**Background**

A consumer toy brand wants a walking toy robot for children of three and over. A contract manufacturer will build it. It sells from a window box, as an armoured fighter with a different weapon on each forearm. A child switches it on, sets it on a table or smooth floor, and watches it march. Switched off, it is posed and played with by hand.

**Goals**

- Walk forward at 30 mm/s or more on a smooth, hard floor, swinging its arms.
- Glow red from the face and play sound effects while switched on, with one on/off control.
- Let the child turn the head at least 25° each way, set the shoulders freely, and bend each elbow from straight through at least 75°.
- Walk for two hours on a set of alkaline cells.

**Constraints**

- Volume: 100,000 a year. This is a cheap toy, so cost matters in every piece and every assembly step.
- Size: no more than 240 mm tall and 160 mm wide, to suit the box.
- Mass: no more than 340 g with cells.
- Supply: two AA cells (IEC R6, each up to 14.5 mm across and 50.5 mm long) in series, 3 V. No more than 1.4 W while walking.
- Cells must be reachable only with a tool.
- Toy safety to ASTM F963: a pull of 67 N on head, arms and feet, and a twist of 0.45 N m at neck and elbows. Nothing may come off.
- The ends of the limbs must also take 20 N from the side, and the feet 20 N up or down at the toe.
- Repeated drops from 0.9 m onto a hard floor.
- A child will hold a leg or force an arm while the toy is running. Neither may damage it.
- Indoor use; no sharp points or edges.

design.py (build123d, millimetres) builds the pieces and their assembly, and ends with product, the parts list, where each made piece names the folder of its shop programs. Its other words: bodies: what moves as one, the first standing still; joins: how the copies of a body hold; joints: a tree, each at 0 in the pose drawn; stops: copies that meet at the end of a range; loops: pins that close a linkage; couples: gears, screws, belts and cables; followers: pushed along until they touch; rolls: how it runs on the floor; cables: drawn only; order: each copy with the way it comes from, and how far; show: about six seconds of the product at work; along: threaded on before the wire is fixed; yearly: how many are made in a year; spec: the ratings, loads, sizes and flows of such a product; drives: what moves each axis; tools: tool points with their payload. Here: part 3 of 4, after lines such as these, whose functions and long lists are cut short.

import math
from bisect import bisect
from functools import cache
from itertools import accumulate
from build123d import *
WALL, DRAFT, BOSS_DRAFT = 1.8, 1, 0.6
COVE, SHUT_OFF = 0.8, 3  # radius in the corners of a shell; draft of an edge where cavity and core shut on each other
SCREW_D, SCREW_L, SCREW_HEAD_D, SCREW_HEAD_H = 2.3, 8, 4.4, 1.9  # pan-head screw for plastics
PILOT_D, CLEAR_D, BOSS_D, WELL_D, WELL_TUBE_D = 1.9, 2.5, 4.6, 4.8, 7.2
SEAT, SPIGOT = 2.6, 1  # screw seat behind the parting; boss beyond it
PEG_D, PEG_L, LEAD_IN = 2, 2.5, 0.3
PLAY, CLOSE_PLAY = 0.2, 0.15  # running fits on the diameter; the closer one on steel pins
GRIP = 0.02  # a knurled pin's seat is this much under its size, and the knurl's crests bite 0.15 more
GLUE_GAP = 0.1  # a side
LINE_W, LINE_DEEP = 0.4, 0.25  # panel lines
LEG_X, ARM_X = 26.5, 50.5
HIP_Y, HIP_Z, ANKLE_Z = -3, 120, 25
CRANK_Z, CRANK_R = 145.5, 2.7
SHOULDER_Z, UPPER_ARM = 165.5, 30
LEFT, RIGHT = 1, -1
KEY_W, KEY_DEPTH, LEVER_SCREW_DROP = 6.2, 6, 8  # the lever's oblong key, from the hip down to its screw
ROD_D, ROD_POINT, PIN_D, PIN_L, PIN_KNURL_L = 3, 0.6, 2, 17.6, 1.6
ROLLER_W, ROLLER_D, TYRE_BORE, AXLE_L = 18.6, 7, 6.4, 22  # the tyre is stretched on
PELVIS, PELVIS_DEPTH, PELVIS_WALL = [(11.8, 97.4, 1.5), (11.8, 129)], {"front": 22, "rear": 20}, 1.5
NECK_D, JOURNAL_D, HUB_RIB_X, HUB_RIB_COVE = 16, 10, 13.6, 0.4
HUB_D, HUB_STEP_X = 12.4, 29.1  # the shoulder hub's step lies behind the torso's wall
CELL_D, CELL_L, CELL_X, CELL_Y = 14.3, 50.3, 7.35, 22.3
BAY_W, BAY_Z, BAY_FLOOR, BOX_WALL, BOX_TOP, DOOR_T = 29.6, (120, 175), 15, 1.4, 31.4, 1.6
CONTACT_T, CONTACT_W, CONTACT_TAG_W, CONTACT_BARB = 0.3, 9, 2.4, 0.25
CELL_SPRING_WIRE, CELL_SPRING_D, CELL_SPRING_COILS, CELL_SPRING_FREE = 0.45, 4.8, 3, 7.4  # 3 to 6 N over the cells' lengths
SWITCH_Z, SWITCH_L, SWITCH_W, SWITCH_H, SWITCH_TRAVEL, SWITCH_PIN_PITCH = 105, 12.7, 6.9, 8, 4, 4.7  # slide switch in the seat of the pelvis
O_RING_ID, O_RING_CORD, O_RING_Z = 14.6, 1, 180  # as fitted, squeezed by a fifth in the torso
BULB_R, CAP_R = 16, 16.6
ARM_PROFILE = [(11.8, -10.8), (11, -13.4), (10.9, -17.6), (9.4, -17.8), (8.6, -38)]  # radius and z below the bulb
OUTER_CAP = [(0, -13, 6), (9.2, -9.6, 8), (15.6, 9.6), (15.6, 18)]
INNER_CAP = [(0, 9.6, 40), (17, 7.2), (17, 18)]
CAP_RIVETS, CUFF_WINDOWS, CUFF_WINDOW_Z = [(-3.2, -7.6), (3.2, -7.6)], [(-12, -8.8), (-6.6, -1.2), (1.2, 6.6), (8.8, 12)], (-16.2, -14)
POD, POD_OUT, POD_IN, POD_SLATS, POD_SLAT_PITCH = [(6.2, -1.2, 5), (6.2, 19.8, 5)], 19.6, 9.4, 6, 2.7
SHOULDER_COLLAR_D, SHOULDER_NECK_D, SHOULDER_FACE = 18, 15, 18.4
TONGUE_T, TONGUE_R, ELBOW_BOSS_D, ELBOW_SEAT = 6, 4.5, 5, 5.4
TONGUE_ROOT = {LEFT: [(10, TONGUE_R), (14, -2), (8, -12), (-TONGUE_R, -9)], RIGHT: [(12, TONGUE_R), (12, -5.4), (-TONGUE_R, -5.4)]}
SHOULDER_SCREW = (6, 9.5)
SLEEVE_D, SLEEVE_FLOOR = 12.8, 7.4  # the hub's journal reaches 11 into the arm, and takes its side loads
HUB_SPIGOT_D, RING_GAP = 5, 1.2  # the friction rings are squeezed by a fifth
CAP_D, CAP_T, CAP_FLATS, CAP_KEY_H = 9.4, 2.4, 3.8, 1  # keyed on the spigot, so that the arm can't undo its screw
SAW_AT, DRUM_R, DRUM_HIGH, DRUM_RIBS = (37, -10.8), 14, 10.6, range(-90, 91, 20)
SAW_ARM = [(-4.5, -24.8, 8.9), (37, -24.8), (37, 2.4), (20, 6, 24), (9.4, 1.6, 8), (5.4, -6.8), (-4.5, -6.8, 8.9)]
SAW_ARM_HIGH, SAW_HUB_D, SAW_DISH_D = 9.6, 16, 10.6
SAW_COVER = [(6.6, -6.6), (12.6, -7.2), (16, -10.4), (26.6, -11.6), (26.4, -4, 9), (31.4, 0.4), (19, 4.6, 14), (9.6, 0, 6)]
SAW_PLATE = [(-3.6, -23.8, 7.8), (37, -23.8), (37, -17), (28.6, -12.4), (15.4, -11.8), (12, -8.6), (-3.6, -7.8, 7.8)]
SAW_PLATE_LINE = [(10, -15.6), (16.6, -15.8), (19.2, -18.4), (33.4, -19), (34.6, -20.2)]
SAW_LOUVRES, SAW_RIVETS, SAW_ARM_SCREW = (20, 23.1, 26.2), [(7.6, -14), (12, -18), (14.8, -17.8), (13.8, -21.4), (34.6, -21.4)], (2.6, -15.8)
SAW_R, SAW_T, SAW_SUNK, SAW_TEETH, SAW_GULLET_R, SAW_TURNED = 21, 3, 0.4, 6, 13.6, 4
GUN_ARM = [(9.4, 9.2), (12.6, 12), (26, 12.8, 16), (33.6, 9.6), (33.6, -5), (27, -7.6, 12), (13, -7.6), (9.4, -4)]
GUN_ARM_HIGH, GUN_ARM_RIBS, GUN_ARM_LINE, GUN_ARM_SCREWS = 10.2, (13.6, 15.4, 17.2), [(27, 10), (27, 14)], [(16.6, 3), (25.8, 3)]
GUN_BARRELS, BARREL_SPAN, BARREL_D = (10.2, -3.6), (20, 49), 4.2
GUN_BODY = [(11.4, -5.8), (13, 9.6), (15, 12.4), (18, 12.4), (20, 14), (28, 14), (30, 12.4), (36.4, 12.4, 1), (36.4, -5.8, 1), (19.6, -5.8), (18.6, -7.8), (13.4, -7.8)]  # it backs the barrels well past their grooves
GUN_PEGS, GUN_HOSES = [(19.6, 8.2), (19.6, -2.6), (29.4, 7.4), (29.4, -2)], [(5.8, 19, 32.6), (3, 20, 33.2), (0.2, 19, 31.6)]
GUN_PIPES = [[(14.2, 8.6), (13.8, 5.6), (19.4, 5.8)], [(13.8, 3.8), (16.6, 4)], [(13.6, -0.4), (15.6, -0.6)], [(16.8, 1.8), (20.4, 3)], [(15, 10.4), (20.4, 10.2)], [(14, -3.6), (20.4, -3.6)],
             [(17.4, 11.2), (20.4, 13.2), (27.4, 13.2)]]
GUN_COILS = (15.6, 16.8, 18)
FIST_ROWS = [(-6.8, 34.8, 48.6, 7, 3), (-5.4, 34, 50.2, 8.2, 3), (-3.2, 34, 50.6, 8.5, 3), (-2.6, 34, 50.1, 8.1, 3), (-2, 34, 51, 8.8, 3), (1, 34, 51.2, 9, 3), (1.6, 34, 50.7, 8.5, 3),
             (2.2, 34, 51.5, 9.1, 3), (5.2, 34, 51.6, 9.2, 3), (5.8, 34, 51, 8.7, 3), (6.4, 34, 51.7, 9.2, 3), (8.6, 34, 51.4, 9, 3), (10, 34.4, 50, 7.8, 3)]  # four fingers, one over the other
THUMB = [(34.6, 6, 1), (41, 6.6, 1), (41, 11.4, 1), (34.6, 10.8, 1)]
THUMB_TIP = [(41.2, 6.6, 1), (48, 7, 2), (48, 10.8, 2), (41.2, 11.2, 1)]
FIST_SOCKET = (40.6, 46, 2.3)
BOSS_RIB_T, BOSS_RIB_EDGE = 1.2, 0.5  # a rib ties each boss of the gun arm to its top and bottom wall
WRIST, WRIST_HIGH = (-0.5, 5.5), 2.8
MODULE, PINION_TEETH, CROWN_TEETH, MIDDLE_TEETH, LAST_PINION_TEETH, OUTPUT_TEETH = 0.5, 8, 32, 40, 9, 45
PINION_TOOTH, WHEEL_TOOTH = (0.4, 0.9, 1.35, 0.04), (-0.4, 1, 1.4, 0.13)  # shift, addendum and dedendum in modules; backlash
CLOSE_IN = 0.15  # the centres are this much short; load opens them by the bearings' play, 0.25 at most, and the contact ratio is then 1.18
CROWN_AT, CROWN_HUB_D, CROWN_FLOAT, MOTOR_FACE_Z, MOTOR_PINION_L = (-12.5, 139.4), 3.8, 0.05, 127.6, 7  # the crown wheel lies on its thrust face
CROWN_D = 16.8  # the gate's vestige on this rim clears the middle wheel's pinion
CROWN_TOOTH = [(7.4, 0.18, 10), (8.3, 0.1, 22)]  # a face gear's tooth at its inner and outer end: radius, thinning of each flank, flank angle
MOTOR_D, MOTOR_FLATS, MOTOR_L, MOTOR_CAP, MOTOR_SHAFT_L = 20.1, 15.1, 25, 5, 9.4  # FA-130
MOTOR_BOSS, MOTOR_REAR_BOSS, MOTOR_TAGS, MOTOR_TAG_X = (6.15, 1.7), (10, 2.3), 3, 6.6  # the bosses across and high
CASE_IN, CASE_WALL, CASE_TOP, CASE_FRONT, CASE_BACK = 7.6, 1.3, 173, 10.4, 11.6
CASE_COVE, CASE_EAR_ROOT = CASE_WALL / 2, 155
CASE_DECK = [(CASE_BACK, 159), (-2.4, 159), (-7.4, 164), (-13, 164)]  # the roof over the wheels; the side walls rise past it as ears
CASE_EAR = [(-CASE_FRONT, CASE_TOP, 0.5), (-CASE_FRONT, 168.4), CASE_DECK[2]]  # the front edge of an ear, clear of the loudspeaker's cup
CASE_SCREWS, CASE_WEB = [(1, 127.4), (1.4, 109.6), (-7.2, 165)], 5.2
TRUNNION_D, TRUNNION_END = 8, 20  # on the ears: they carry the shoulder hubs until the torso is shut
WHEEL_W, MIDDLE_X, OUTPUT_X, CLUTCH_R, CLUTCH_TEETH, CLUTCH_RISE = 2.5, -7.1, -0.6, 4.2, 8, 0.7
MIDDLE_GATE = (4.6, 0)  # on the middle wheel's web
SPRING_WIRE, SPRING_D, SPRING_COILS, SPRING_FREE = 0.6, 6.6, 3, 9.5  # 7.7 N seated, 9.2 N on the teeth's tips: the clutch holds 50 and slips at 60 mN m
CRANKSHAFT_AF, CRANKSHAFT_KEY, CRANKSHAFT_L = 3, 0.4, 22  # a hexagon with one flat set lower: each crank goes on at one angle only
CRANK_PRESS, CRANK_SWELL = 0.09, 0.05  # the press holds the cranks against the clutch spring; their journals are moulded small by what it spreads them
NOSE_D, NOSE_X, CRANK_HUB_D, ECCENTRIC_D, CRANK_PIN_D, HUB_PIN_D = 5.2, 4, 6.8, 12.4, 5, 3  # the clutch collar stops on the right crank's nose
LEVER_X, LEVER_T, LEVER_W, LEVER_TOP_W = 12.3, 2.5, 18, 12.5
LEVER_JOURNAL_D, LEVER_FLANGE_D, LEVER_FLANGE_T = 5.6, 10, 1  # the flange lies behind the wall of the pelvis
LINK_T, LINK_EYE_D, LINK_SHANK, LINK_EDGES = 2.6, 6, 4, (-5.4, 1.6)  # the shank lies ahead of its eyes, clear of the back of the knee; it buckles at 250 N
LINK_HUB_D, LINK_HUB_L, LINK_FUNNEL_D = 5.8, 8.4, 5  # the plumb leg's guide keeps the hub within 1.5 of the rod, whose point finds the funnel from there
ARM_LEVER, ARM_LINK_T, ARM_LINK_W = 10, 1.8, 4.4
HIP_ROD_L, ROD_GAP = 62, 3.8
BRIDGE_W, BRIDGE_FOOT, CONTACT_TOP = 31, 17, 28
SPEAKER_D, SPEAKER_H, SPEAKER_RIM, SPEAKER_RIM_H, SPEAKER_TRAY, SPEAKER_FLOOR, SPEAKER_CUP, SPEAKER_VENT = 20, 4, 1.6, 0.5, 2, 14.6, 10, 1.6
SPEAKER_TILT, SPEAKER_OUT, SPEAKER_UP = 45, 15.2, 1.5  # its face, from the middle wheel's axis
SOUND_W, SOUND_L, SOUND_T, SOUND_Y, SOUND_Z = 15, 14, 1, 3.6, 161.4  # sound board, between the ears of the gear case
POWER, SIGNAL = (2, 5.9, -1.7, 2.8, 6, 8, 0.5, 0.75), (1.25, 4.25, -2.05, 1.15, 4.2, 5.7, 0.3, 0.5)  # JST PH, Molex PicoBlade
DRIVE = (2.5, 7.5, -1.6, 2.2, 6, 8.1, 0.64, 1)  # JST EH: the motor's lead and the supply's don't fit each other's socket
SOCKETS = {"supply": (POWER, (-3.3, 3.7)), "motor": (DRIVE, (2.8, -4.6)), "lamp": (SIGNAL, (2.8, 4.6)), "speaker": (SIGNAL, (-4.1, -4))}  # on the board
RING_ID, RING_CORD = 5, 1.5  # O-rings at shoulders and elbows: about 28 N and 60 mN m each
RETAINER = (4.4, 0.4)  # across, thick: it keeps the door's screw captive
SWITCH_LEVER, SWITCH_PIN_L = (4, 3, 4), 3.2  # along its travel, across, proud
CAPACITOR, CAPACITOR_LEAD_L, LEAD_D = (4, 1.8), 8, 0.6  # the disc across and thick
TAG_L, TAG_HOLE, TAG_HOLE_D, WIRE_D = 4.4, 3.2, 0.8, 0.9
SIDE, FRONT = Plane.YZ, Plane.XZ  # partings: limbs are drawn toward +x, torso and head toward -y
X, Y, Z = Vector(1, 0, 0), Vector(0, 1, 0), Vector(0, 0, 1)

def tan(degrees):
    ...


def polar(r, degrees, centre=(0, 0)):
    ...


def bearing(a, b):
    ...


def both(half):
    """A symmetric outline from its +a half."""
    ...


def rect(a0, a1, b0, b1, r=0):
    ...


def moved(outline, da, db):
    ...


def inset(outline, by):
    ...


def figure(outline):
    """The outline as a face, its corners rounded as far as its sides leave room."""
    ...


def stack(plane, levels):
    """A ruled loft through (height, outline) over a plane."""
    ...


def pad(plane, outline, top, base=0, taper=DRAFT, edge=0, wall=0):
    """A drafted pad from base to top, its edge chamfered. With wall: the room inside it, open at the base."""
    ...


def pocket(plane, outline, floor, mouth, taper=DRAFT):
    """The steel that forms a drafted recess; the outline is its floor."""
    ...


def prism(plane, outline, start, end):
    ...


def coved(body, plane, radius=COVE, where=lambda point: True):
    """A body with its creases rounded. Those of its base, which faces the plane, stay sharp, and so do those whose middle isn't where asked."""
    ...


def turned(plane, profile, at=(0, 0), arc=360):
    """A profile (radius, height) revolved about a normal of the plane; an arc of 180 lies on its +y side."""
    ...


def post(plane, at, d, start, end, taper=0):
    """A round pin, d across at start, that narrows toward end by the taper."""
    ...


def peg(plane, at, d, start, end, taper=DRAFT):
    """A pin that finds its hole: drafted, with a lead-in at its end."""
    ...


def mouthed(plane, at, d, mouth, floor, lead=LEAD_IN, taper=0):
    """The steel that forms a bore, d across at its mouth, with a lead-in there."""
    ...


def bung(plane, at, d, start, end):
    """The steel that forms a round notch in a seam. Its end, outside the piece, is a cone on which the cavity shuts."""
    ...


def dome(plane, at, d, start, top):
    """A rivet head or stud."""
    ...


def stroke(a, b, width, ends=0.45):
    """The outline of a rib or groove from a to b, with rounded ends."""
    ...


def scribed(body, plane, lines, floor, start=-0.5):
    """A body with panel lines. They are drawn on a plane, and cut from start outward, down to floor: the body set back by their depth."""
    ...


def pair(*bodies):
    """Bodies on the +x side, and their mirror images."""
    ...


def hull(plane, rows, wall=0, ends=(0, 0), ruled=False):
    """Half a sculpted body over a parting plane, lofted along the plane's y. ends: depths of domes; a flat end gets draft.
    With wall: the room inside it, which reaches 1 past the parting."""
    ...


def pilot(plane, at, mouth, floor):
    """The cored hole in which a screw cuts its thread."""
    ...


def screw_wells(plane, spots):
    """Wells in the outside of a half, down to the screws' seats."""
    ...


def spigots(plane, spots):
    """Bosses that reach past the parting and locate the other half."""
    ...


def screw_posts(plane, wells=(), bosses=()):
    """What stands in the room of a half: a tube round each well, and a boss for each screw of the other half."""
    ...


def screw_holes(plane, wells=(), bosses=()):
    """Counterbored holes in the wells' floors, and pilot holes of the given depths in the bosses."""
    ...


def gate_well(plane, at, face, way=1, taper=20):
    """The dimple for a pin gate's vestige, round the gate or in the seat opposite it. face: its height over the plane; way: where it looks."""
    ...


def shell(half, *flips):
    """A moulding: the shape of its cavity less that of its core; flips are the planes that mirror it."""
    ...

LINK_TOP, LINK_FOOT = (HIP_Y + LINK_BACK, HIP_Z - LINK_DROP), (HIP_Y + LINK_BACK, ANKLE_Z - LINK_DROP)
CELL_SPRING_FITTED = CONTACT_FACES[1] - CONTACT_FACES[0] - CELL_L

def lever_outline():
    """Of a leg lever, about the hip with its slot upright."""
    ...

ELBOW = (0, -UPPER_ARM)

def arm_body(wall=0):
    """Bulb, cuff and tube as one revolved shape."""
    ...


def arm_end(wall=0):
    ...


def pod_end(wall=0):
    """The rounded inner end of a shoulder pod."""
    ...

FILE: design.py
@cache
def upper_arm_half(inner):
    bosses, cheek = [(SHOULDER_SCREW, 8)], TONGUE_T / 2
    with BuildPart() as outside:
        add(arm_body())
        add(arm_end(), mode=Mode.INTERSECT)
        add(Sphere(CAP_R, rotation=(0, 90, 0), mode=Mode.PRIVATE) & pad(SIDE, both(INNER_CAP if inner else OUTER_CAP), 17))
        skin = post(Plane.XY, (0, 0), 2 * ARM_PROFILE[2][0] - 1.2, -20, -10)
        add([pocket(SIDE, rect(*span, *CUFF_WINDOW_Z), 1.4, 13, 2) - skin for span in CUFF_WINDOWS], mode=Mode.SUBTRACT)
        if inner:
            add(pod_end())
            add(turned(SIDE, [(0, 10), (SHOULDER_COLLAR_D / 2 + 0.2, 10), (SHOULDER_COLLAR_D / 2, SHOULDER_FACE - 1.6, 0.8), (SHOULDER_NECK_D / 2, SHOULDER_FACE - 1.5),
                              (SHOULDER_NECK_D / 2 - 0.1, SHOULDER_FACE), (0, SHOULDER_FACE)]))
            add([*screw_wells(SIDE, [SHOULDER_SCREW]), mouthed(SIDE, (0, 0), JOURNAL_D + CLOSE_PLAY, SHOULDER_FACE, SLEEVE_FLOOR, 0.5, DRAFT / 2)], mode=Mode.SUBTRACT)
            add(post(SIDE, ELBOW, WELL_D, ELBOW_SEAT, 12, -BOSS_DRAFT), mode=Mode.SUBTRACT)
        else:
            add(pad(SIDE, both(POD), POD_OUT, edge=0.4))
            vent = inset(both(POD), 1.5)
            add(pocket(SIDE, vent, POD_OUT - 1.2, POD_OUT + 1, 4), mode=Mode.SUBTRACT)
            slats = [(POD[0][1] + POD[1][1]) / 2 + (k - (POD_SLATS - 1) / 2) * POD_SLAT_PITCH for k in range(POD_SLATS)]
            add([pad(SIDE, rect(-7, 7, z - 0.9, z + 0.9), POD_OUT - 0.2, POD_OUT - 1.4, 25) & prism(SIDE, inset(both(POD), 1), 10, 20) for z in slats])
            add([post(SIDE, at, 1.6, 13.6, 17, -10) for at in CAP_RIVETS], mode=Mode.SUBTRACT)
            add(spigots(SIDE, [SHOULDER_SCREW]))
    with BuildPart() as inside:
        add(arm_body(WALL))
        add(pad(SIDE, rect(-20, 20, ELBOW[1] + TONGUE_R + 1.6, 20), 20, -1), mode=Mode.INTERSECT)
        roof = ELBOW[1] + TONGUE_R + 0.05
        fork, deep = rect(-10, 10, -39, roof), cheek if inner else cheek + PLAY
        add(stack(SIDE, [(-1, inset(fork, -(deep + 1) * tan(SHUT_OFF))), (deep, fork)]))
        if inner:
            add(pod_end(WALL))
            add([*screw_posts(SIDE, [SHOULDER_SCREW]), post(SIDE, (0, 0), SLEEVE_D, SLEEVE_FLOOR - WALL, SHOULDER_FACE, -BOSS_DRAFT)], mode=Mode.SUBTRACT)
            add([*screw_holes(SIDE, [SHOULDER_SCREW]), post(SIDE, (0, 0), HUB_SPIGOT_D + PLAY, 4, SLEEVE_FLOOR + 0.3)])
            r = ELBOW_BOSS_D / 2
            add(turned(SIDE, [(0, 0), (r, 0), (r, cheek + 1.1), (CLEAR_D / 2, cheek + 1.1), (CLEAR_D / 2, ELBOW_SEAT + 0.2), (0, ELBOW_SEAT + 0.2)], ELBOW))
        else:
            add([pad(SIDE, both(POD), POD_OUT - 1, wall=WALL), post(SIDE, ELBOW, RING_ID + 2 * RING_CORD + 0.8, 0, cheek + RING_GAP)])
            add([*screw_posts(SIDE, bosses=bosses), post(SIDE, ELBOW, ELBOW_BOSS_D + 0.1, 5, -5, BOSS_DRAFT)], mode=Mode.SUBTRACT)
            add([*screw_holes(SIDE, bosses=bosses), pilot(SIDE, ELBOW, -cheek - 1.5, 6.5)])
    if inner:
        return outside.part, inside.part
    with BuildPart() as pinned:  # the elbow's screw seats on this pin, and the friction ring round it presses the tongue
        add(outside.part)
        add(peg(SIDE, ELBOW, ELBOW_BOSS_D, 0.5, -cheek - 1.1))
    return pinned.part, inside.part


def make_left_upper_arm_outer():
    return shell(upper_arm_half(inner=False))


def make_left_upper_arm_inner():
    return shell(upper_arm_half(inner=True), SIDE)


def make_right_upper_arm_outer():
    return shell(upper_arm_half(inner=False), SIDE)


def make_right_upper_arm_inner():
    return shell(upper_arm_half(inner=True))


def tongue(side):
    """The forearm's half of the elbow; its two straight edges are the stops."""
    return prism(SIDE, [(-TONGUE_R, TONGUE_R, TONGUE_R), *TONGUE_ROOT[side]], 0, TONGUE_T / 2)


def elbow_eye():
    return post(SIDE, (0, 0), ELBOW_BOSS_D + PLAY, -1, TONGUE_T / 2 + 0.3)

@cache
def saw_arm_half(inner):
    """Half of the left forearm, pointing to +y."""
    gap, face, plate = SAW_T / 2 + 0.3, SAW_ARM_HIGH, DRUM_HIGH + 0.1
    wells, bosses = ([SAW_ARM_SCREW, SAW_AT], []) if inner else ([], [(SAW_ARM_SCREW, 8), (SAW_AT, 8)])
    drum = lambda wall=0: turned(SIDE, [(0, -bool(wall)), (DRUM_R - wall, -bool(wall)), (DRUM_R - 0.4 - wall, DRUM_HIGH - 1.4 * wall, 1.2), (0, DRUM_HIGH - 1.4 * wall)], SAW_AT)
    with BuildPart() as outside:
        add([pad(SIDE, SAW_ARM, face, taper=2, edge=1.4), tongue(LEFT)])
        add(drum())
        add([pad(SIDE, stroke(polar(DRUM_R - 1, a, SAW_AT), polar(DRUM_R + 0.1, a, SAW_AT), 1, 0), DRUM_HIGH - 1.4, 0, 1.5) for a in DRUM_RIBS[1:]])
        add([pad(SIDE, SAW_COVER, plate + 1, face - 2, 8, 0.5), pad(SIDE, SAW_PLATE, plate, face - 2, 5)])
        add([prism(SIDE, stroke(a, b, LINE_W), plate - LINE_DEEP, plate + 1) for a, b in zip(SAW_PLATE_LINE, SAW_PLATE_LINE[1:])], mode=Mode.SUBTRACT)
        add(post(SIDE, SAW_AT, SAW_HUB_D, face, DRUM_HIGH + 1, 20))
        add(post(SIDE, SAW_AT, SAW_DISH_D - 1.4, DRUM_HIGH - 0.6, DRUM_HIGH + 2, -25), mode=Mode.SUBTRACT)
        add([pad(SIDE, stroke((u, -13.6), (u + 1.6, -16.6), 1.2), plate + 0.5, plate - 0.2, 20) for u in SAW_LOUVRES])
        add([dome(SIDE, at, 1.7, face, plate + 0.7) for at in SAW_RIVETS])
        if inner:
            add([*screw_wells(SIDE, wells[:1]), post(SIDE, SAW_AT, WELL_D, SEAT + 2, 15, -BOSS_DRAFT)], mode=Mode.SUBTRACT)
        else:
            add([dome(SIDE, SAW_AT, 5, DRUM_HIGH - 1, DRUM_HIGH + 2.6), *spigots(SIDE, [SAW_ARM_SCREW]), peg(SIDE, SAW_AT, BOSS_D, 0.5, -SPIGOT - 2)])
    with BuildPart() as inside:
        add([pad(SIDE, SAW_ARM, face, taper=2, edge=1.4, wall=WALL), drum(WALL)])
        add(post(SIDE, SAW_AT, 2 * SAW_R + 2.6, -1, gap))  # the saw's slot
        add(screw_posts(SIDE, wells[:1], bosses), mode=Mode.SUBTRACT)
        add(post(SIDE, SAW_AT, WELL_TUBE_D, gap - 0.15, 15, -BOSS_DRAFT), mode=Mode.SUBTRACT)
        add([*screw_holes(SIDE, wells[:1], bosses[:1]), elbow_eye()])
        add(screw_holes(SIDE.offset(2), [SAW_AT]) if inner else pilot(SIDE, SAW_AT, -4, 8.6))
    return outside.part, inside.part


def make_saw_arm_outer():
    return shell(saw_arm_half(inner=False), FRONT)


def make_saw_arm_inner():
    return shell(saw_arm_half(inner=True), SIDE, FRONT)


def saw_outline():
    """Hooked teeth with blunt tips, each followed by a round gullet."""
    tooth = [(SAW_R + 1.8, -10, 1), (SAW_R + 0.8, 26, 12), (SAW_GULLET_R + 4.4, 48, 6), (SAW_GULLET_R - 1.4, 58, 1.6), (SAW_GULLET_R + 3, 70, 2)]
    return [(*polar(r, a + k * 360 / SAW_TEETH), fillet) for k in range(SAW_TEETH) for r, a, fillet in tooth]


def make_saw():
    with BuildPart() as saw:
        add(prism(SIDE, saw_outline(), -SAW_T / 2, SAW_T / 2))
        with BuildSketch(SIDE.offset(SAW_T / 2), SIDE.offset(-SAW_T / 2)):
            add(figure(saw_outline()))
            offset(amount=-1)
            Circle(WELL_TUBE_D / 2 + 1, mode=Mode.SUBTRACT)
        extrude(amount=SAW_SUNK, both=True, mode=Mode.SUBTRACT)
        add(post(SIDE, (0, 0), BOSS_D + PLAY, -2, 2), mode=Mode.SUBTRACT)
    return saw.part


@cache
def gun_arm_half(inner):
    """Half of the right forearm, pointing to +y."""
    wells, bosses = (GUN_ARM_SCREWS, []) if inner else ([], [(at, 8) for at in GUN_ARM_SCREWS])
    front, (low, high) = GUN_ARM[3][0], WRIST
    body = lambda wall=0: pad(SIDE, GUN_ARM, GUN_ARM_HIGH, taper=1.5, edge=1.6, wall=wall)
    with BuildPart() as outside:
        add([body() if inner else scribed(body(), SIDE, [GUN_ARM_LINE], body(LINE_DEEP)), tongue(RIGHT)])
        if inner:
            add([pad(SIDE, stroke((u, 11.6), (u, 12.2), 1.1, 0), GUN_ARM_HIGH - 1.8, 0, 1.5) for u in GUN_ARM_RIBS])
            add(screw_wells(SIDE, wells), mode=Mode.SUBTRACT)
        else:
            add(spigots(SIDE, GUN_ARM_SCREWS))
            add([post(SIDE, at, PEG_D + 2 * GLUE_GAP, GUN_ARM_HIGH - WALL - 0.5, 12) for at in GUN_PEGS], mode=Mode.SUBTRACT)
    with BuildPart() as inside:
        add(body(WALL))
        add(screw_posts(SIDE, wells, bosses), mode=Mode.SUBTRACT)
        if not inner:
            add([pocket(SIDE, rect(u - BOSS_RIB_T / 2, u + BOSS_RIB_T / 2, -15, 15), BOSS_RIB_EDGE, GUN_ARM_HIGH, BOSS_DRAFT) for u, _ in GUN_ARM_SCREWS], mode=Mode.SUBTRACT)
        wrist = [(h, rect(front - 3, front + out, low - PLAY / 2, high + PLAY / 2)) for h, out in ((-1, 0.4), (WRIST_HIGH + PLAY / 2, 0.1))]
        add([*screw_holes(SIDE, wells, bosses), elbow_eye(), stack(SIDE, wrist)])
    return outside.part, inside.part


def make_gun_arm_outer():
    return shell(gun_arm_half(inner=False), SIDE, FRONT)


def make_gun_arm_inner():
    return shell(gun_arm_half(inner=True), FRONT)


def make_gun():
    """Twin barrels on a plate, pointing to +y and parted through the barrels at x = 0."""
    (back, tip), r = BARREL_SPAN, BARREL_D / 2
    along = lambda z: Plane((0, 0, z), x_dir=X, z_dir=Y)
    groove = lambda at, wide: [(r, at - wide / 2 - 0.3), (r - 0.35, at - wide / 2), (r - 0.35, at + wide / 2), (r, at + wide / 2 + 0.3)]
    barrel = [(0, back), (r, back, 0.5), *groove(back + 1.4, 0.2), *groove(back + 3.6, 0.2), *groove(back + 10, 1.2), *groove(tip - 3.8, 0.2), *groove(tip - 2.1, 0.2), (r, tip, 0.6), (0, tip)]
    hose = lambda a, b: [(0, a), (1.2, a, 0.6), (1.2, a + 4), (1.5, a + 4.3), (1.5, a + 6.2), (1.2, a + 6.5), (1.2, b, 1), (0, b)]
    with BuildPart() as gun:
        add(prism(SIDE, GUN_BODY, -r - 0.1, 0))
        add([turned(along(z), barrel) for z in GUN_BARRELS])
        add([turned(Plane((0.2, 0, z), x_dir=X, z_dir=Y), hose(a, b)) for z, a, b in GUN_HOSES])
        add([pad(SIDE, stroke(a, b, 1.3), 1, -0.3, 10, 0.2) for pipe in GUN_PIPES for a, b in zip(pipe, pipe[1:])])
        add([pad(SIDE, stroke((u, z - 0.7), (u, z + 0.7), 0.9), 1.3, -0.2, 6) for u in GUN_COILS for z in GUN_BARRELS])
        add([pocket(SIDE, stroke((tip - 16, z), (tip - 8, z), 0.7), r - 0.3, r + 1, 10) for z in GUN_BARRELS], mode=Mode.SUBTRACT)
        add([peg(SIDE, at, PEG_D, -r, -r - 0.1 - WALL) for at in GUN_PEGS])
    return gun.part


@cache
def fist_half(inner):
    """Half of the fist, pointing to +y; its wrist has a flange inside the forearm."""
    front, (low, high), (a, b, half) = GUN_ARM[3][0], WRIST, FIST_SOCKET
    smooth = [FIST_ROWS[0], FIST_ROWS[3], FIST_ROWS[9], FIST_ROWS[-1]]
    with BuildPart() as outside:
        add(hull(SIDE, FIST_ROWS, ruled=True))
        add(prism(SIDE, rect(front - WALL - 1, front + 3, low, high), 0, WRIST_HIGH))
        add(pad(SIDE, rect(front - WALL - 1.6, front - WALL - 0.15, low - 1.4, high + 1.4), WRIST_HIGH + 1.4))
        add([pad(SIDE, outline, 4.6 if inner else 8.4, taper=2, edge=1) for outline in ([THUMB] if inner else [THUMB, THUMB_TIP])])
    with BuildPart() as inside:
        add(hull(SIDE, smooth, WALL))
        add([pad(SIDE, rect(a, b, 6, 12), half, -1), pad(SIDE, rect(front - WALL - 2, front + 4, low + 1.4, high - 1.4), WRIST_HIGH - 1.2, -1)])
    return outside.part, inside.part


def make_fist_outer():
    return shell(fist_half(inner=False), SIDE, FRONT)


def make_fist_inner():
    return shell(fist_half(inner=True), FRONT)


# ---------------------------------------------------------------- drive (gears are drawn with their axis along x)
CRANK_AT = (0, CRANK_Z)
CENTRES = [MODULE * teeth / 2 - CLOSE_IN for teeth in (PINION_TEETH + MIDDLE_TEETH, LAST_PINION_TEETH + OUTPUT_TEETH)]
CROWN_TO_CRANK = math.dist(CROWN_AT, CRANK_AT)
MIDDLE_AT = polar(CENTRES[0], bearing(CROWN_AT, CRANK_AT) + math.degrees(math.acos((CENTRES[0] ** 2 + CROWN_TO_CRANK ** 2 - CENTRES[1] ** 2) / (2 * CENTRES[0] * CROWN_TO_CRANK))), CROWN_AT)
CASE_OUT = CASE_IN + CASE_WALL
PINION_R = MODULE * PINION_TEETH / 2
ARM_LINK_L = math.hypot(ARM_LEVER, SHOULDER_Z - CRANK_Z)
ARM_LINK_X, HUB_X = CASE_OUT + 0.3, CASE_OUT + 0.5 + ARM_LINK_T
MIDDLE_END = OUTPUT_X + WHEEL_W + 0.9
SPRING_FITTED = CASE_IN - OUTPUT_X - WHEEL_W
JOURNAL_END = ARM_X - SLEEVE_FLOOR
HUB_END, HUB_CORE_END = JOURNAL_END + WALL + RING_GAP, JOURNAL_END - 3
LEVER_FLANGE_X = PELVIS[0][0] - PELVIS_WALL - PLAY
SPEAKER = Plane((0, *polar(SPEAKER_UP, SPEAKER_TILT, polar(SPEAKER_OUT, 90 + SPEAKER_TILT, MIDDLE_AT))), x_dir=(0, *polar(-1, SPEAKER_TILT)), z_dir=(0, *polar(1, 90 + SPEAKER_TILT)))
SPEAKER_PADS = ((SPEAKER_FLOOR + SPEAKER_CUP) / 4, SPEAKER_TRAY + 1.5)  # up its face, and behind it


def spur(teeth, form, start, end):
    """Involute teeth of 20 degrees; one tooth points to +y."""
    pitch_r, (shift, addendum, dedendum, backlash) = MODULE * teeth / 2, form
    base, root, tip = pitch_r * math.cos(math.radians(20)), pitch_r - (dedendum - shift) * MODULE, pitch_r + (addendum + shift) * MODULE
    involute = lambda r: math.sqrt(max(r / base, 1) ** 2 - 1) - math.acos(min(base / r, 1))
    half = lambda r: math.degrees((MODULE * (math.pi / 2 + 2 * shift * tan(20)) - backlash) / (2 * pitch_r) + involute(pitch_r) - involute(r))
    low = max(base, root)
    with BuildPart() as gear:
        with BuildSketch(SIDE.offset(start)):
            with BuildLine():
                for k in range(teeth):
                    at = lambda r, way, step=0: polar(r, (k + step) * 360 / teeth + way * half(r))
                    ThreePointArc(at(low, -1), at((low + tip) / 2, -1), at(tip, -1))
                    Line(at(tip, -1), at(tip, 1))
                    ThreePointArc(at(tip, 1), at((low + tip) / 2, 1), at(low, 1))
                    Polyline(at(low, 1), *([at(root, 1), at(root, -1, 1)] if root < low else []), at(low, -1, 1))
            make_face()
        extrude(amount=end - start)
    return gear.part


def bore(d, start=-20, end=20):
    return post(SIDE, (0, 0), d, start, end)


def make_motor_pinion():
    """It is pressed on until it is flush with the end of the shaft."""
    with BuildPart() as pinion:
        add(spur(PINION_TEETH, PINION_TOOTH, 0, MOTOR_PINION_L))
        add(mouthed(SIDE, (0, 0), PIN_D - GRIP, 0, MOTOR_PINION_L), mode=Mode.SUBTRACT)
    return pinion.part


def make_crown_wheel():
    """Its teeth stand toward +x and take the motor's pinion at x = 0."""
    datum, thrust = -PINION_R - PINION_TOOTH[0] * MODULE, CROWN_FLOAT - CASE_IN
    root, tip, back = datum - 1.2 * MODULE, datum + MODULE, MIDDLE_X + WHEEL_W + 0.3
    flank = lambda thinning, angle: [(x, MODULE * math.pi / 4 - thinning - (x - datum) * tan(angle)) for x in (root - 0.1, tip)]
    outline = lambda points: [*((x, -y) for x, y in points), *reversed(points)]
    with BuildPart() as crown:
        add([bore(CROWN_D, back, root), spur(PINION_TEETH, PINION_TOOTH, thrust, back), post(SIDE, (0, 0), CROWN_HUB_D + 0.2, root, CASE_IN - 0.15, DRAFT / 2)])
        tooth = stack(Plane.XY, [(r, outline(flank(thinning, angle))) for r, thinning, angle in CROWN_TOOTH])
        add([tooth.rotate(Axis.X, k * 360 / CROWN_TEETH) for k in range(CROWN_TEETH)])
        add(mouthed(SIDE, (0, 0), PIN_D + CLOSE_PLAY, thrust, CASE_IN), mode=Mode.SUBTRACT)
    return crown.part


def make_middle_wheel():
    with BuildPart() as wheel:
        add([spur(MIDDLE_TEETH, WHEEL_TOOTH, MIDDLE_X, MIDDLE_X + WHEEL_W), spur(LAST_PINION_TEETH, PINION_TOOTH, MIDDLE_X + WHEEL_W, MIDDLE_END)])
        add([mouthed(SIDE, (0, 0), PIN_D + CLOSE_PLAY, MIDDLE_X, CASE_IN), gate_well(SIDE, MIDDLE_GATE, MIDDLE_X, -1)], mode=Mode.SUBTRACT)
    return wheel.part


def clutch_teeth(grow=0):
    """Radial ridges on the collar's face, which lie in the output wheel's grooves."""
    half = CLUTCH_RISE * tan(38) + 0.2 + grow
    outline = [(OUTPUT_X - 0.2, -half), (OUTPUT_X, -half), (OUTPUT_X + CLUTCH_RISE + grow, -0.2), (OUTPUT_X + CLUTCH_RISE + grow, 0.2), (OUTPUT_X, half), (OUTPUT_X - 0.2, half)]
    ridge = prism(Plane.XY, outline, NOSE_D / 2 - 0.3, CLUTCH_R - 0.2 + 2 * grow)
    return [ridge.rotate(Axis.X, k * 360 / CLUTCH_TEETH) for k in range(CLUTCH_TEETH)]


def make_output_wheel():
    """It turns on the collar's sleeve only while the clutch slips."""
    with BuildPart() as wheel:
        add(spur(OUTPUT_TEETH, WHEEL_TOOTH, OUTPUT_X, OUTPUT_X + WHEEL_W))
        add([bore(NOSE_D + 0.1), *clutch_teeth(0.03)], mode=Mode.SUBTRACT)
    return wheel.part


def shaft_section(more=0):
    """The crankshaft's hexagon, larger by more across its flats; the low flat is on top."""
    r = (CRANKSHAFT_AF + more) / 2
    return both([(r * tan(30), -r), (2 * r * tan(30), 0), ((r + CRANKSHAFT_KEY) * tan(30), r - CRANKSHAFT_KEY)])


def shaft_hole(more, mouth, floor):
    return stack(SIDE, [(mouth, shaft_section(more + 2 * LEAD_IN)), (mouth + LEAD_IN, shaft_section(more)), (floor, shaft_section(more))])


def make_clutch_collar():
    """It slides on the crankshaft up to the right crank; its sleeve carries the output wheel."""
    with BuildPart() as collar:
        add([post(SIDE, (0, 0), 2 * CLUTCH_R, OUTPUT_X, -NOSE_X, DRAFT), peg(SIDE, (0, 0), NOSE_D, OUTPUT_X, NOSE_X - 0.1, 0), *clutch_teeth()])
        add(shaft_hole(0.05, -NOSE_X, NOSE_X), mode=Mode.SUBTRACT)
    return collar.part


def ring(bore_d, outside, length):
    """A washer, or the room that a coil spring takes."""
    with BuildPart() as part:
        with BuildSketch():
            Circle(outside / 2)
            Circle(bore_d / 2, mode=Mode.SUBTRACT)
        extrude(amount=length)
    return part.part


def make_clutch_spring():
    return ring(SPRING_D - 2 * SPRING_WIRE, SPRING_D, SPRING_FITTED)


def steel_rod(d, length, point):
    with BuildPart() as rod:
        Cylinder(d / 2, length)
        chamfer(rod.edges().filter_by(GeomType.CIRCLE), point)
    return rod.part


def crankshaft_profile():
    """The pointed blank round its hexagon, as radius and length."""
    r, end = CRANKSHAFT_AF * tan(30) + 0.02, CRANKSHAFT_L / 2
    return [(0, -end), (r - 0.4, -end), (r, 0.4 - end), (r, end - 0.4), (r - 0.4, end), (0, end)]


def make_crankshaft():
    with BuildPart() as shaft:
        add(turned(SIDE, crankshaft_profile()))
        add(prism(SIDE, shaft_section(), -CRANKSHAFT_L, CRANKSHAFT_L), mode=Mode.INTERSECT)
    return shaft.part


def make_pin():
    """Ankle pin and link pin; its +z end is knurled."""
    return steel_rod(PIN_D, PIN_L, PIN_D / 10)


def make_axle():
    """Axle of a roller, and gear shaft: plain all along."""
    return steel_rod(PIN_D, AXLE_L, PIN_D / 10)


def make_hip_rod():
    return steel_rod(ROD_D, HIP_ROD_L, ROD_POINT)


def make_crank():
    """The left one, pressed on to the floor of its hole: nose, journal, eccentric for the arm's link, flange, and a quarter turn on the pin for the leg."""
    flange, tip = HUB_X - 0.05, LEVER_X + LEVER_T + 0.4
    with BuildPart() as crank:
        add([peg(SIDE, (0, 0), NOSE_D, CASE_IN, NOSE_X, BOSS_DRAFT), peg(SIDE, (0, 0), CRANK_HUB_D - CRANK_SWELL, CASE_OUT + 0.2, CASE_IN, 0), post(SIDE, (0, CRANK_R), ECCENTRIC_D, CASE_OUT + 0.15, flange)])
        add([post(SIDE, (0, CRANK_R), ECCENTRIC_D + 2, flange, LEVER_X - 0.2), peg(SIDE, (CRANK_R, 0), CRANK_PIN_D, flange, tip, 0)])
        add([shaft_hole(-CRANK_PRESS, NOSE_X, CRANKSHAFT_L / 2), post(SIDE, (CRANK_R, 0), 1.8, tip, LEVER_X, DRAFT)], mode=Mode.SUBTRACT)
    return crank.part


def bar(length, width, eyes, start, end):
    """A flat link from the origin up z, with an eye (outside, bore) at each end."""
    with BuildPart() as link:
        with BuildSketch(SIDE.offset(start)):
            Rectangle(width, length, align=(Align.CENTER, Align.MIN))
            for z, (outside, hole) in zip((0, length), eyes):
                with Locations((0, z)):
                    Circle(outside / 2)
                    Circle(hole / 2, mode=Mode.SUBTRACT)
        extrude(amount=end - start)
    return link.part


def make_arm_link():
    return bar(ARM_LINK_L, ARM_LINK_W, [(ECCENTRIC_D + 3.2, ECCENTRIC_D + PLAY), (HUB_PIN_D + 3.2, HUB_PIN_D + PLAY)], ARM_LINK_X, ARM_LINK_X + ARM_LINK_T)


def make_parallel_link():
    """From the foot's pin up z: eye, shank, and a hub with a funnel at each end."""
    length, (front, back), half = HIP_Z - ANKLE_Z, LINK_EDGES, LINK_HUB_L / 2
    side = [(back, 1.4), (back, length - 2), (-2, length - 1.4), (front, length - 16, 30), (front, 18, 30), (-2.4, 6, 10), (-2.4, 1.4)]
    with BuildPart() as link:
        add(prism(FRONT, both([(LINK_T / 2, 0), (LINK_T / 2, 8), (LINK_SHANK / 2, 14), (LINK_SHANK / 2, length)]), -8, 8))
        add(prism(SIDE, side, -half, half), mode=Mode.INTERSECT)
        add([bore(LINK_EYE_D, -LINK_T / 2, LINK_T / 2), *pair(post(SIDE, (0, length), LINK_HUB_D, 0, half, DRAFT / 2))])
        add(pair(mouthed(SIDE, (0, 0), PIN_D + CLOSE_PLAY, LINK_T / 2, 0), mouthed(SIDE, (0, length), ROD_D + CLOSE_PLAY, half, 0, (LINK_FUNNEL_D - ROD_D - CLOSE_PLAY) / 2)), mode=Mode.SUBTRACT)
    return link.part


def make_leg_lever():
    """About the hip, its slot along z. The flanged journal keeps the leg on the torso; the key is screwed into the leg."""
    reach, face, screw, foot = math.hypot(HIP_Y, CRANK_Z - HIP_Z), LEVER_X + LEVER_T, (0, -LEVER_SCREW_DROP), LEVER_FLANGE_X - LEVER_FLANGE_T
    with BuildPart() as lever:
        with BuildSketch(SIDE.offset(LEVER_X)):
            add(figure(lever_outline()))
            with Locations((0, reach)):
                SlotCenterToCenter(2 * CRANK_R + 0.6, CRANK_PIN_D + PLAY, rotation=90, mode=Mode.SUBTRACT)
        extrude(amount=LEVER_T)
        add(pad(SIDE, stroke((0, 0), screw, KEY_W), face + KEY_DEPTH, face, BOSS_DRAFT, LEAD_IN))
        add([bore(LEVER_JOURNAL_D, LEVER_FLANGE_X, LEVER_X), peg(SIDE, (0, 0), LEVER_FLANGE_D, foot, LEVER_FLANGE_X, 0)])
        add([mouthed(SIDE, (0, 0), ROD_D + CLOSE_PLAY, foot, LEG_X, 0.5), pilot(SIDE, screw, face + KEY_DEPTH + 0.5, LEVER_X - 0.1)], mode=Mode.SUBTRACT)
        add(post(SIDE, (0, -LEVER_SCREW_DROP / 2 - 0.3), 2.4, face + KEY_DEPTH, face, DRAFT), mode=Mode.SUBTRACT)  # cores the key
    return lever.part


def make_shoulder_hub():
    """The left one: lever and pin, barrel, step, the journal that bears in the torso and in the arm, the spigot of the friction ring, and the flats for its cap."""
    root, end, r = HUB_RIB_X - 0.3, HUB_END + CAP_KEY_H, JOURNAL_D / 2
    face = ARM_X - SHOULDER_FACE
    tip = r - (JOURNAL_END - face) * tan(DRAFT / 2)
    with BuildPart() as hub:
        add(prism(SIDE, [(-7.2, -8.8, 6.6), (ARM_LEVER + 2.8, -2.6, 2.4), (ARM_LEVER + 2.8, 2.6, 2.4), (-7.2, 8.8, 6.6)], HUB_X, root))
        add(peg(SIDE, (ARM_LEVER, 0), HUB_PIN_D, HUB_X + 0.5, ARM_LINK_X - 0.1, 0))
        add(turned(SIDE, [(0, root), (HUB_D / 2 + 0.2, root), (HUB_D / 2, HUB_STEP_X - LEAD_IN), (HUB_D / 2 - LEAD_IN, HUB_STEP_X), (r + 0.02, HUB_STEP_X), (tip, JOURNAL_END, 0.3),
                          (HUB_SPIGOT_D / 2, JOURNAL_END), (HUB_SPIGOT_D / 2, end, 0.3), (0, end)]))
        add([prism(SIDE, rect(-3, 3, way * CAP_FLATS / 2, way * 3), HUB_END, end) for way in (1, -1)], mode=Mode.SUBTRACT)
        add([mouthed(SIDE, (0, 0), TRUNNION_D + 0.3, HUB_X, HUB_STEP_X - 3, 0.5, BOSS_DRAFT), post(SIDE, (0, 0), JOURNAL_D - 4, HUB_X, HUB_CORE_END, DRAFT / 2),
             pilot(SIDE, (0, 0), end + 0.5, HUB_CORE_END - 0.2)], mode=Mode.SUBTRACT)
    return hub.part


def make_shoulder_cap():
    """Its face on x = 0 presses the friction ring."""
    with BuildPart() as cap:
        with BuildSketch(SIDE):
            Circle(CAP_D / 2)
            Circle(CLEAR_D / 2, mode=Mode.SUBTRACT)
        extrude(amount=CAP_T)
        with BuildSketch(SIDE):
            Circle((HUB_SPIGOT_D + PLAY) / 2)
            Rectangle(CAP_D, CAP_FLATS + PLAY, mode=Mode.INTERSECT)
        extrude(amount=CAP_KEY_H, mode=Mode.SUBTRACT)
    return cap.part


def case_outline():
    """Of the gear case up to its deck."""
    (ky, kz), (my, mz), gear = CROWN_AT, MIDDLE_AT, MODULE * (MIDDLE_TEETH + 2) / 2 + CASE_WALL + 0.5
    motor, foot, switch = ky - MOTOR_FLATS / 2 - CASE_WALL - 0.1, MOTOR_FACE_Z - MOTOR_L - CASE_WALL - 0.3, PELVIS_DEPTH["rear"] - PELVIS_WALL - SWITCH_H - 0.15
    r, outer = CASE_COVE, CASE_COVE + CASE_WALL + 0.2
    return [(motor, foot, outer), (4, foot, outer), (6.6, SWITCH_Z + 1.4, r), (switch, SWITCH_Z + 1.4, outer), (switch, 117, outer), (6, 119.5, r), (6, 129, r), (CASE_BACK, 135, outer),
            *((*corner, radius) for corner, radius in zip(CASE_DECK, (outer, r, outer, outer))),
            (my - gear, mz + 6, 10), (ky - 10.7, kz - 2, 20), (motor, MOTOR_FACE_Z + 2)]


def over_deck():
    """The room between the deck and an ear. It opens out toward the seam, and takes the deck's rear edge off at a slant."""
    def outline(more):
        back, top, front, deck, edge = CASE_BACK + 1 + more, CASE_TOP + 1 + more, -CASE_FRONT - 0.3 - more, CASE_DECK[0][1], 0.6 + 1.4 * more
        return [(back, top), (back, deck - edge - 1 - more), (CASE_BACK - edge, deck), *CASE_DECK[1:-1], (front, CASE_EAR[1][1] - 0.6 - 1.5 * more), (front, top)]

    high = CASE_IN + 1
    room = stack(SIDE, [(-1, outline(high * tan(SHUT_OFF))), (CASE_IN, inset(outline(0), high * tan(DRAFT / 2)))])
    return coved(room, SIDE, CASE_COVE, lambda point: point.Z < CASE_DECK[2][1] - 1 and point.Y < CASE_BACK - 2)


def speaker_cup(room=False):
    """Half of the cup that holds the loudspeaker by its rim, or the room in it."""
    rim, clear, deep = SPEAKER_D / 2 + 0.1, SPEAKER_D / 2 - SPEAKER_RIM, 2 * SPEAKER_RIM_H
    if room:
        return turned(SPEAKER, [(0, 2 + clear / 2), (clear, 2), (clear, 0.06), (rim, 0), (rim, -deep), (clear, -deep - 0.06), (clear, -7.5), (0, -7.9)], arc=180)
    out, back = rim + CASE_WALL, -deep - CASE_WALL
    return turned(SPEAKER, [(0, 1.8), (out, CASE_WALL - 0.1), (out, back + 0.1), (clear + CASE_WALL, back), (clear + CASE_WALL, -8.8), (0, -9.2)], arc=180)


def behind_speaker(up):
    """A place (y, z) in the way of its wires."""
    return tuple(SPEAKER.from_local_coords((-up, 0, -SPEAKER_PADS[1])))[1:]


def motor_room(grow, start, end):
    """The motor's can, upright under the crown wheel."""
    with BuildPart() as can:
        with BuildSketch(Plane.XY.offset(start)):
            Circle(MOTOR_D / 2 + grow)
            Rectangle(MOTOR_D + 2, MOTOR_FLATS + 2 * grow, mode=Mode.INTERSECT)
        extrude(amount=end - start)
    return can.part


@cache
def gear_case_half(screwed):
    """screwed: the half that the screws' heads lie in."""
    wells, bosses = (CASE_SCREWS, []) if screwed else ([], [(at, 6.5) for at in CASE_SCREWS])
    y, back, shoulder = CROWN_AT[0], MOTOR_FACE_Z - MOTOR_L, (0, SHOULDER_Z)
    wheel, shaft_end = MODULE * (OUTPUT_TEETH + 3), AXLE_L / 2 + 0.1
    thrust = MIDDLE_END + 0.2 if screwed else 0.15 - MIDDLE_X  # the middle wheel runs between two bosses
    board = rect(SOUND_Y - SOUND_L / 2, SOUND_Y + SOUND_L / 2, SOUND_Z, SOUND_Z + SOUND_T)
    with BuildPart() as outside:
        add(coved(pad(SIDE, case_outline(), CASE_OUT, taper=DRAFT / 2), SIDE, CASE_COVE + CASE_WALL, lambda point: point.X > CASE_IN))
        add(pad(SIDE, [(CASE_BACK, CASE_EAR_ROOT), (CASE_BACK, CASE_TOP, 1), *CASE_EAR, CASE_DECK[-1], (CASE_DECK[-1][0], CASE_EAR_ROOT)], CASE_OUT, taper=DRAFT / 2))
        add(post(SIDE, CASE_SCREWS[-1], (WELL_TUBE_D if screwed else BOSS_D) + 0.6, 0, CASE_OUT - 0.2, BOSS_DRAFT))
        add([speaker_cup(), post(SIDE, CRANK_AT, wheel + 2 * CASE_WALL, 0, MIDDLE_END + 0.3 + CASE_WALL, DRAFT)])
        add([peg(SIDE, shoulder, TRUNNION_D, CASE_IN, TRUNNION_END, BOSS_DRAFT), *(post(SIDE, at, BOSS_D, CASE_IN, shaft_end + 1, DRAFT) for at in (CROWN_AT, MIDDLE_AT))])
        add(screw_wells(SIDE, wells) if screwed else spigots(SIDE, CASE_SCREWS), mode=Mode.SUBTRACT if screwed else Mode.ADD)
    with BuildPart() as inside:
        add(over_deck())
        add([speaker_cup(), pocket(SIDE, inset(board, -1.2), CASE_IN - 1, CASE_OUT)], mode=Mode.SUBTRACT)
        add([pad(SIDE, inset(board, -0.08), CASE_IN, CASE_IN - 2, DRAFT / 2), pad(SIDE, rect(-2.3, 3, SOUND_Z + 0.5, SHOULDER_Z), CASE_IN, CASE_IN - 2)])  # the board's pocket
        cradle = pocket(SIDE, rect(y - 12, y + MOTOR_FLATS / 2 + 1.2, back - 3, MOTOR_FACE_Z + 1.3, 1), -2, 12, DRAFT / 2)
        add([coved(pad(SIDE, case_outline(), CASE_OUT, taper=DRAFT / 2, wall=CASE_WALL) - cradle, SIDE, CASE_COVE), post(SIDE, CRANK_AT, wheel, -1, MIDDLE_END + 0.3, DRAFT)])
        add([speaker_cup(room=True), pad(SIDE, stroke(behind_speaker(8), behind_speaker(9.3), 1.6, 0), 1.8, -1, SHUT_OFF)])  # and the notch of its wires
        add(post(SIDE, shoulder, TRUNNION_D - 2 * CASE_WALL, CASE_IN - 0.1, TRUNNION_END - CASE_WALL, DRAFT))
        add([*screw_posts(SIDE, wells, bosses), post(SIDE, MIDDLE_AT, BOSS_D, thrust, 12, -DRAFT)], mode=Mode.SUBTRACT)
        if screwed:  # a web joins the middle well to the back wall
            add(pocket(SIDE, moved(rect(0, WELL_TUBE_D / 2 + 1, -CASE_WEB / 2, CASE_WEB / 2), *CASE_SCREWS[0]), -2, 12, BOSS_DRAFT), mode=Mode.SUBTRACT)
        add(pad(SIDE, rect(y - MOTOR_FLATS / 2 - 0.15, y + MOTOR_FLATS / 2 + 0.15, back - 0.3, MOTOR_FACE_Z + 0.1), CASE_IN - 0.9, -1, DRAFT / 2))
        add(Pos(0, y) * motor_room(0.07, back - 0.22, MOTOR_FACE_Z + 0.02))
        add(pad(SIDE, rect(y - 6.3, y + 6.3, back - 0.36, MOTOR_FACE_Z + 0.16), CASE_OUT + 0.2, -1, BOSS_DRAFT))  # the can shows through the wall
        add([post(Plane.XY, (0, y), MOTOR_BOSS[0] + 0.05, MOTOR_FACE_Z - 1, MOTOR_FACE_Z + 2), bung(Plane.XY, (0, y), MOTOR_REAR_BOSS[0] + PLAY, back + 1, back - 2)])
        add(pad(SIDE, rect(y - 2.8, y + 2.8, back - 2.6, back + 1.4), CASE_OUT + 0.3, -1, SHUT_OFF))  # the motor's tags
        add([post(SIDE, CRANK_AT, CRANK_HUB_D + CLOSE_PLAY, CASE_IN - 1, CASE_OUT + 0.3), *(post(SIDE, at, ROD_D + 0.27, 0, CASE_OUT + 0.3, BOSS_DRAFT) for at in ((HIP_Y, HIP_Z), LINK_TOP))])
        add(pad(SIDE, rect(HIP_Y - 2.6, HIP_Y + 1, HIP_Z - ROD_GAP / 2, HIP_Z + ROD_GAP / 2), CASE_IN - 1, -1, BOSS_DRAFT))  # the cradle's wall is open where the hip rod passes
        add([mouthed(SIDE, at, PIN_D + 0.05, mouth, shaft_end, 0.4) for at, mouth in ((CROWN_AT, CASE_IN), (MIDDLE_AT, thrust))])
        add(screw_holes(SIDE, wells, bosses))
    return outside.part, inside.part


def make_gear_case_left():
    return shell(gear_case_half(screwed=True))


def make_gear_case_right():
    return shell(gear_case_half(screwed=False), SIDE)

# ---------------------------------------------------------------- sound board and contacts
def make_sound_board():
    with BuildPart() as board:
        with BuildSketch():
            RectangleRounded(SOUND_W, SOUND_L, 0.5)
            for (pitch, *_, hole), (x, y) in SOCKETS.values():
                with Locations((x - pitch / 2, y), (x + pitch / 2, y)):
                    Circle(hole / 2, mode=Mode.SUBTRACT)
        extrude(amount=SOUND_T)
    return board.part


def barbed(half, at):
    """A barb on the edge of a contact; it goes into its slot toward -y."""
    return [(half, at - 1.6), (half + CONTACT_BARB, at, 0.15), (half, at)]


def terminal_outline():
    """Solder tag and plate."""
    top = CONTACT_TOP - BAY_FLOOR
    return both([(CONTACT_TAG_W / 2, -TAG_L, 0.6), (CONTACT_TAG_W / 2, 0, 0.15), (CONTACT_W / 2, 0, 0.3), *barbed(CONTACT_W / 2, 3), (CONTACT_W / 2, top, 0.6)])


def make_battery_terminal():
    """Plate on z = 0, its solder tag through the floor of the bay at y = 0."""
    with BuildPart() as terminal:
        add(prism(Plane.XY, terminal_outline(), 0, CONTACT_T))
        with Locations((0, -TAG_HOLE, CONTACT_T)):
            Hole(TAG_HOLE_D / 2)
    return terminal.part


def bridge_outline():
    return both([(BRIDGE_W / 2, 0, 0.6), *barbed(BRIDGE_W / 2, 3), (BRIDGE_W / 2, CONTACT_TOP - BRIDGE_FOOT, 0.6)])


def make_battery_bridge():
    with BuildPart() as bridge:
        add(prism(Plane.XY, bridge_outline(), 0, CONTACT_T))
    return bridge.part


def make_cell_spring():
    return ring(CELL_SPRING_D - 2 * CELL_SPRING_WIRE, CELL_SPRING_D, CELL_SPRING_FITTED)


# ---------------------------------------------------------------- bought parts
def make_screw():
    r = SCREW_D / 2
    with BuildPart() as screw:
        add(turned(Plane.XY, [(0, -SCREW_L), (0.25, -SCREW_L), (r, 0.8 * SCREW_D - SCREW_L), (r, 0), (SCREW_HEAD_D / 2, 0), (SCREW_HEAD_D / 2, SCREW_HEAD_H, 0.8), (0, SCREW_HEAD_H)]))
        with Locations((0, 0, SCREW_HEAD_H)):
            Box(2.4, 0.5, 2, mode=Mode.SUBTRACT)
            Box(0.5, 2.4, 2, mode=Mode.SUBTRACT)
    return screw.part


def make_screw_retainer():
    return ring(SCREW_D, *RETAINER)


def o_ring(bore_d, cord):
    with BuildPart() as part:
        Torus((bore_d + cord) / 2, cord / 2)
    return part.part


def make_neck_ring():
    return o_ring(O_RING_ID, O_RING_CORD)


def make_friction_ring():
    return o_ring(RING_ID, RING_CORD)


def make_cell():
    r = CELL_D / 2
    with BuildPart() as cell:
        add(turned(Plane.XY, [(0, 0), (r, 0, 0.5), (r, CELL_L - 1.2, 0.5), (2.55, CELL_L - 1.2), (2.55, CELL_L), (0, CELL_L)]))
    return cell.part


def make_motor():
    with BuildPart() as motor:
        add(motor_room(0, MOTOR_CAP - MOTOR_L, 0))
        fillet(motor.faces().sort_by(Axis.Z)[-1].edges(), 0.9)
        add(motor_room(-0.2, -MOTOR_L, MOTOR_CAP - MOTOR_L))
        add([post(Plane.XY, (0, 0), MOTOR_BOSS[0], 0, MOTOR_BOSS[1]), post(Plane.XY, (0, 0), MOTOR_REAR_BOSS[0], -MOTOR_L, -MOTOR_L - MOTOR_REAR_BOSS[1])])
        add(post(Plane.XY, (0, 0), PIN_D + 0.04, -2.6, MOTOR_BOSS[1]), mode=Mode.SUBTRACT)
        with Locations((-MOTOR_TAG_X, 0, -MOTOR_L), (MOTOR_TAG_X, 0, -MOTOR_L)):
            Box(0.4, 2, MOTOR_TAGS, align=(Align.CENTER, Align.CENTER, Align.MAX))
    return motor.part


def make_motor_shaft():
    with BuildPart() as shaft:
        add(post(Plane.XY, (0, 0), PIN_D, -2.5, MOTOR_SHAFT_L))
        chamfer(shaft.edges().group_by(Axis.Z)[-1], 0.2)
    return shaft.part


def disc(across, thick):
    return turned(Plane.XY, [(0, -thick / 2), (across / 2, -thick / 2, 0.45 * thick), (across / 2, thick / 2, 0.45 * thick), (0, thick / 2)])


def make_capacitor():
    """Its leads are spread to the motor's tags."""
    x = MOTOR_TAG_X - 0.2 - LEAD_D / 2
    with BuildPart() as capacitor:
        with BuildLine() as lead:
            FilletPolyline((0.6, 0.6), (x, 2.4), (x, CAPACITOR_LEAD_L), radius=1)
        with BuildSketch(Plane(lead.line @ 0, z_dir=lead.line % 0)):
            Circle(LEAD_D / 2)
        sweep(path=lead.line)
        mirror(about=SIDE)
        add(disc(*CAPACITOR))
    return capacitor.part


def make_speaker_basket():
    a, b, g = SPEAKER_D / 2 - SPEAKER_RIM - 0.8, SPEAKER_FLOOR / 2, -SPEAKER_RIM_H
    with BuildPart() as basket:
        add(turned(Plane.XY, [(0, -SPEAKER_TRAY), (b, -SPEAKER_TRAY), (a, g), (SPEAKER_D / 2, g), (SPEAKER_D / 2, g - 0.5), (a + 0.5, g - 0.5), (b + 0.4, -SPEAKER_TRAY - 0.5), (0, -SPEAKER_TRAY - 0.5)]))
        with PolarLocations(SPEAKER_PADS[0], 6):
            Cylinder(SPEAKER_VENT / 2, 2 * SPEAKER_H, mode=Mode.SUBTRACT)
        add(turned(Plane.XY, [(0, -SPEAKER_TRAY), (SPEAKER_CUP / 2, -SPEAKER_TRAY), (SPEAKER_CUP / 2, -SPEAKER_H, 0.5), (0, -SPEAKER_H)]))  # the magnet in its cup
    return basket.part


def make_speaker_cone():
    """Rim, roll, cone and dome."""
    a, g, c = SPEAKER_D / 2 - SPEAKER_RIM, -SPEAKER_RIM_H, SPEAKER_CUP * 0.36
    roll, low, film = 0.07 * SPEAKER_D, -SPEAKER_TRAY + 0.6, 0.25
    with BuildPart() as cone:
        with BuildSketch(Plane.XZ):
            with BuildLine():
                for up in (0, film):
                    Line((a - 0.02, g + up), (a - 0.8, g + up))
                    ThreePointArc((a - 0.8, g + up), (a - 0.8 - roll / 2, g + up + 0.1 * roll), (a - 0.8 - roll, g + up))
                    Line((a - 0.8 - roll, g + up), (c, low + up))
                    ThreePointArc((c, low + up), (c / 2, low + up + 0.19 * c), (0, low + up + 0.25 * c))
                Line((a - 0.02, g), (a - 0.02, g + film))
                Line((0, low + 0.25 * c), (0, low + 0.25 * c + film))
            make_face()
        revolve(axis=Axis.Z)
    return cone.part


def make_speaker_gasket():
    return turned(Plane.XY, rect(SPEAKER_D / 2 - SPEAKER_RIM, SPEAKER_D / 2, -SPEAKER_RIM_H, 0))


def make_speaker_terminals():
    wide, back = (SPEAKER_FLOOR - SPEAKER_CUP) / 2 - 0.6, -SPEAKER_TRAY - 0.5
    with BuildPart() as terminals:
        with Locations((0, -SPEAKER_PADS[0], back)):
            Box(SPEAKER_CUP * 0.38, wide, 0.6, align=(Align.CENTER, Align.CENTER, Align.MAX))
        add(pair(post(Plane.XY, (SPEAKER_CUP * 0.1, -SPEAKER_PADS[0]), 0.8 * wide, back - 0.6, back - 0.8)))
    return terminals.part


def plug_outline(kind):
    """The plug's nose in its socket; the rib on one side is its key."""
    _, width, front, back, *_ = kind
    half = width / 2 - 0.45
    return both([(half, front + 0.45), (half, back - 0.45), (0.5, back - 0.45), (0.5, back)])


def socket(kind):
    """It stands on the board at z = 0."""
    pitch, width, front, back, high, _, pin, _ = kind
    with BuildPart() as body:
        add(prism(Plane.XY, rect(-width / 2, width / 2, front, back), 0, high))
        add(prism(Plane.XY, plug_outline(kind), high / 4, high), mode=Mode.SUBTRACT)
        add(pair(post(Plane.XY, (pitch / 2, 0), pin, -SOUND_T - 1, high - 1)))
    return body.part


def plug(kind):
    pitch, width, front, back, high, mated, pin, _ = kind
    with BuildPart() as body:
        add([prism(Plane.XY, plug_outline(kind), high / 4, high), prism(Plane.XY, rect(-width / 2, width / 2, front, back), high, mated)])
        add(pair(post(Plane.XY, (pitch / 2, 0), pin, 0, high - 0.8)), mode=Mode.SUBTRACT)
    return body.part


def make_supply_socket():
    return socket(POWER)


def make_supply_plug():
    return plug(POWER)


def make_motor_socket():
    return socket(DRIVE)


def make_motor_plug():
    return plug(DRIVE)


def make_signal_socket():
    return socket(SIGNAL)


def make_signal_plug():
    return plug(SIGNAL)


def make_switch():
    long, wide, _ = SWITCH_LEVER
    with BuildPart() as body:
        Box(SWITCH_L, SWITCH_W, SWITCH_H, align=(Align.CENTER, Align.CENTER, Align.MIN))
        with Locations((0, 0, SWITCH_H)):
            Box(long + SWITCH_TRAVEL, wide + 0.2, 2, mode=Mode.SUBTRACT)
        with GridLocations(SWITCH_PIN_PITCH, 1, 3, 1):
            Box(1.2, 0.4, SWITCH_PIN_L, align=(Align.CENTER, Align.CENTER, Align.MAX))
    return body.part


def make_switch_lever():
    long, wide, proud = SWITCH_LEVER
    with BuildPart() as lever:
        with Locations((-SWITCH_TRAVEL / 2, 0, SWITCH_H - 0.95)):
            Box(long, wide, proud + 0.95, align=(Align.CENTER, Align.CENTER, Align.MIN))
    return lever.part


# ---------------------------------------------------------------- where everything stands
SIDES = (LEFT, RIGHT)
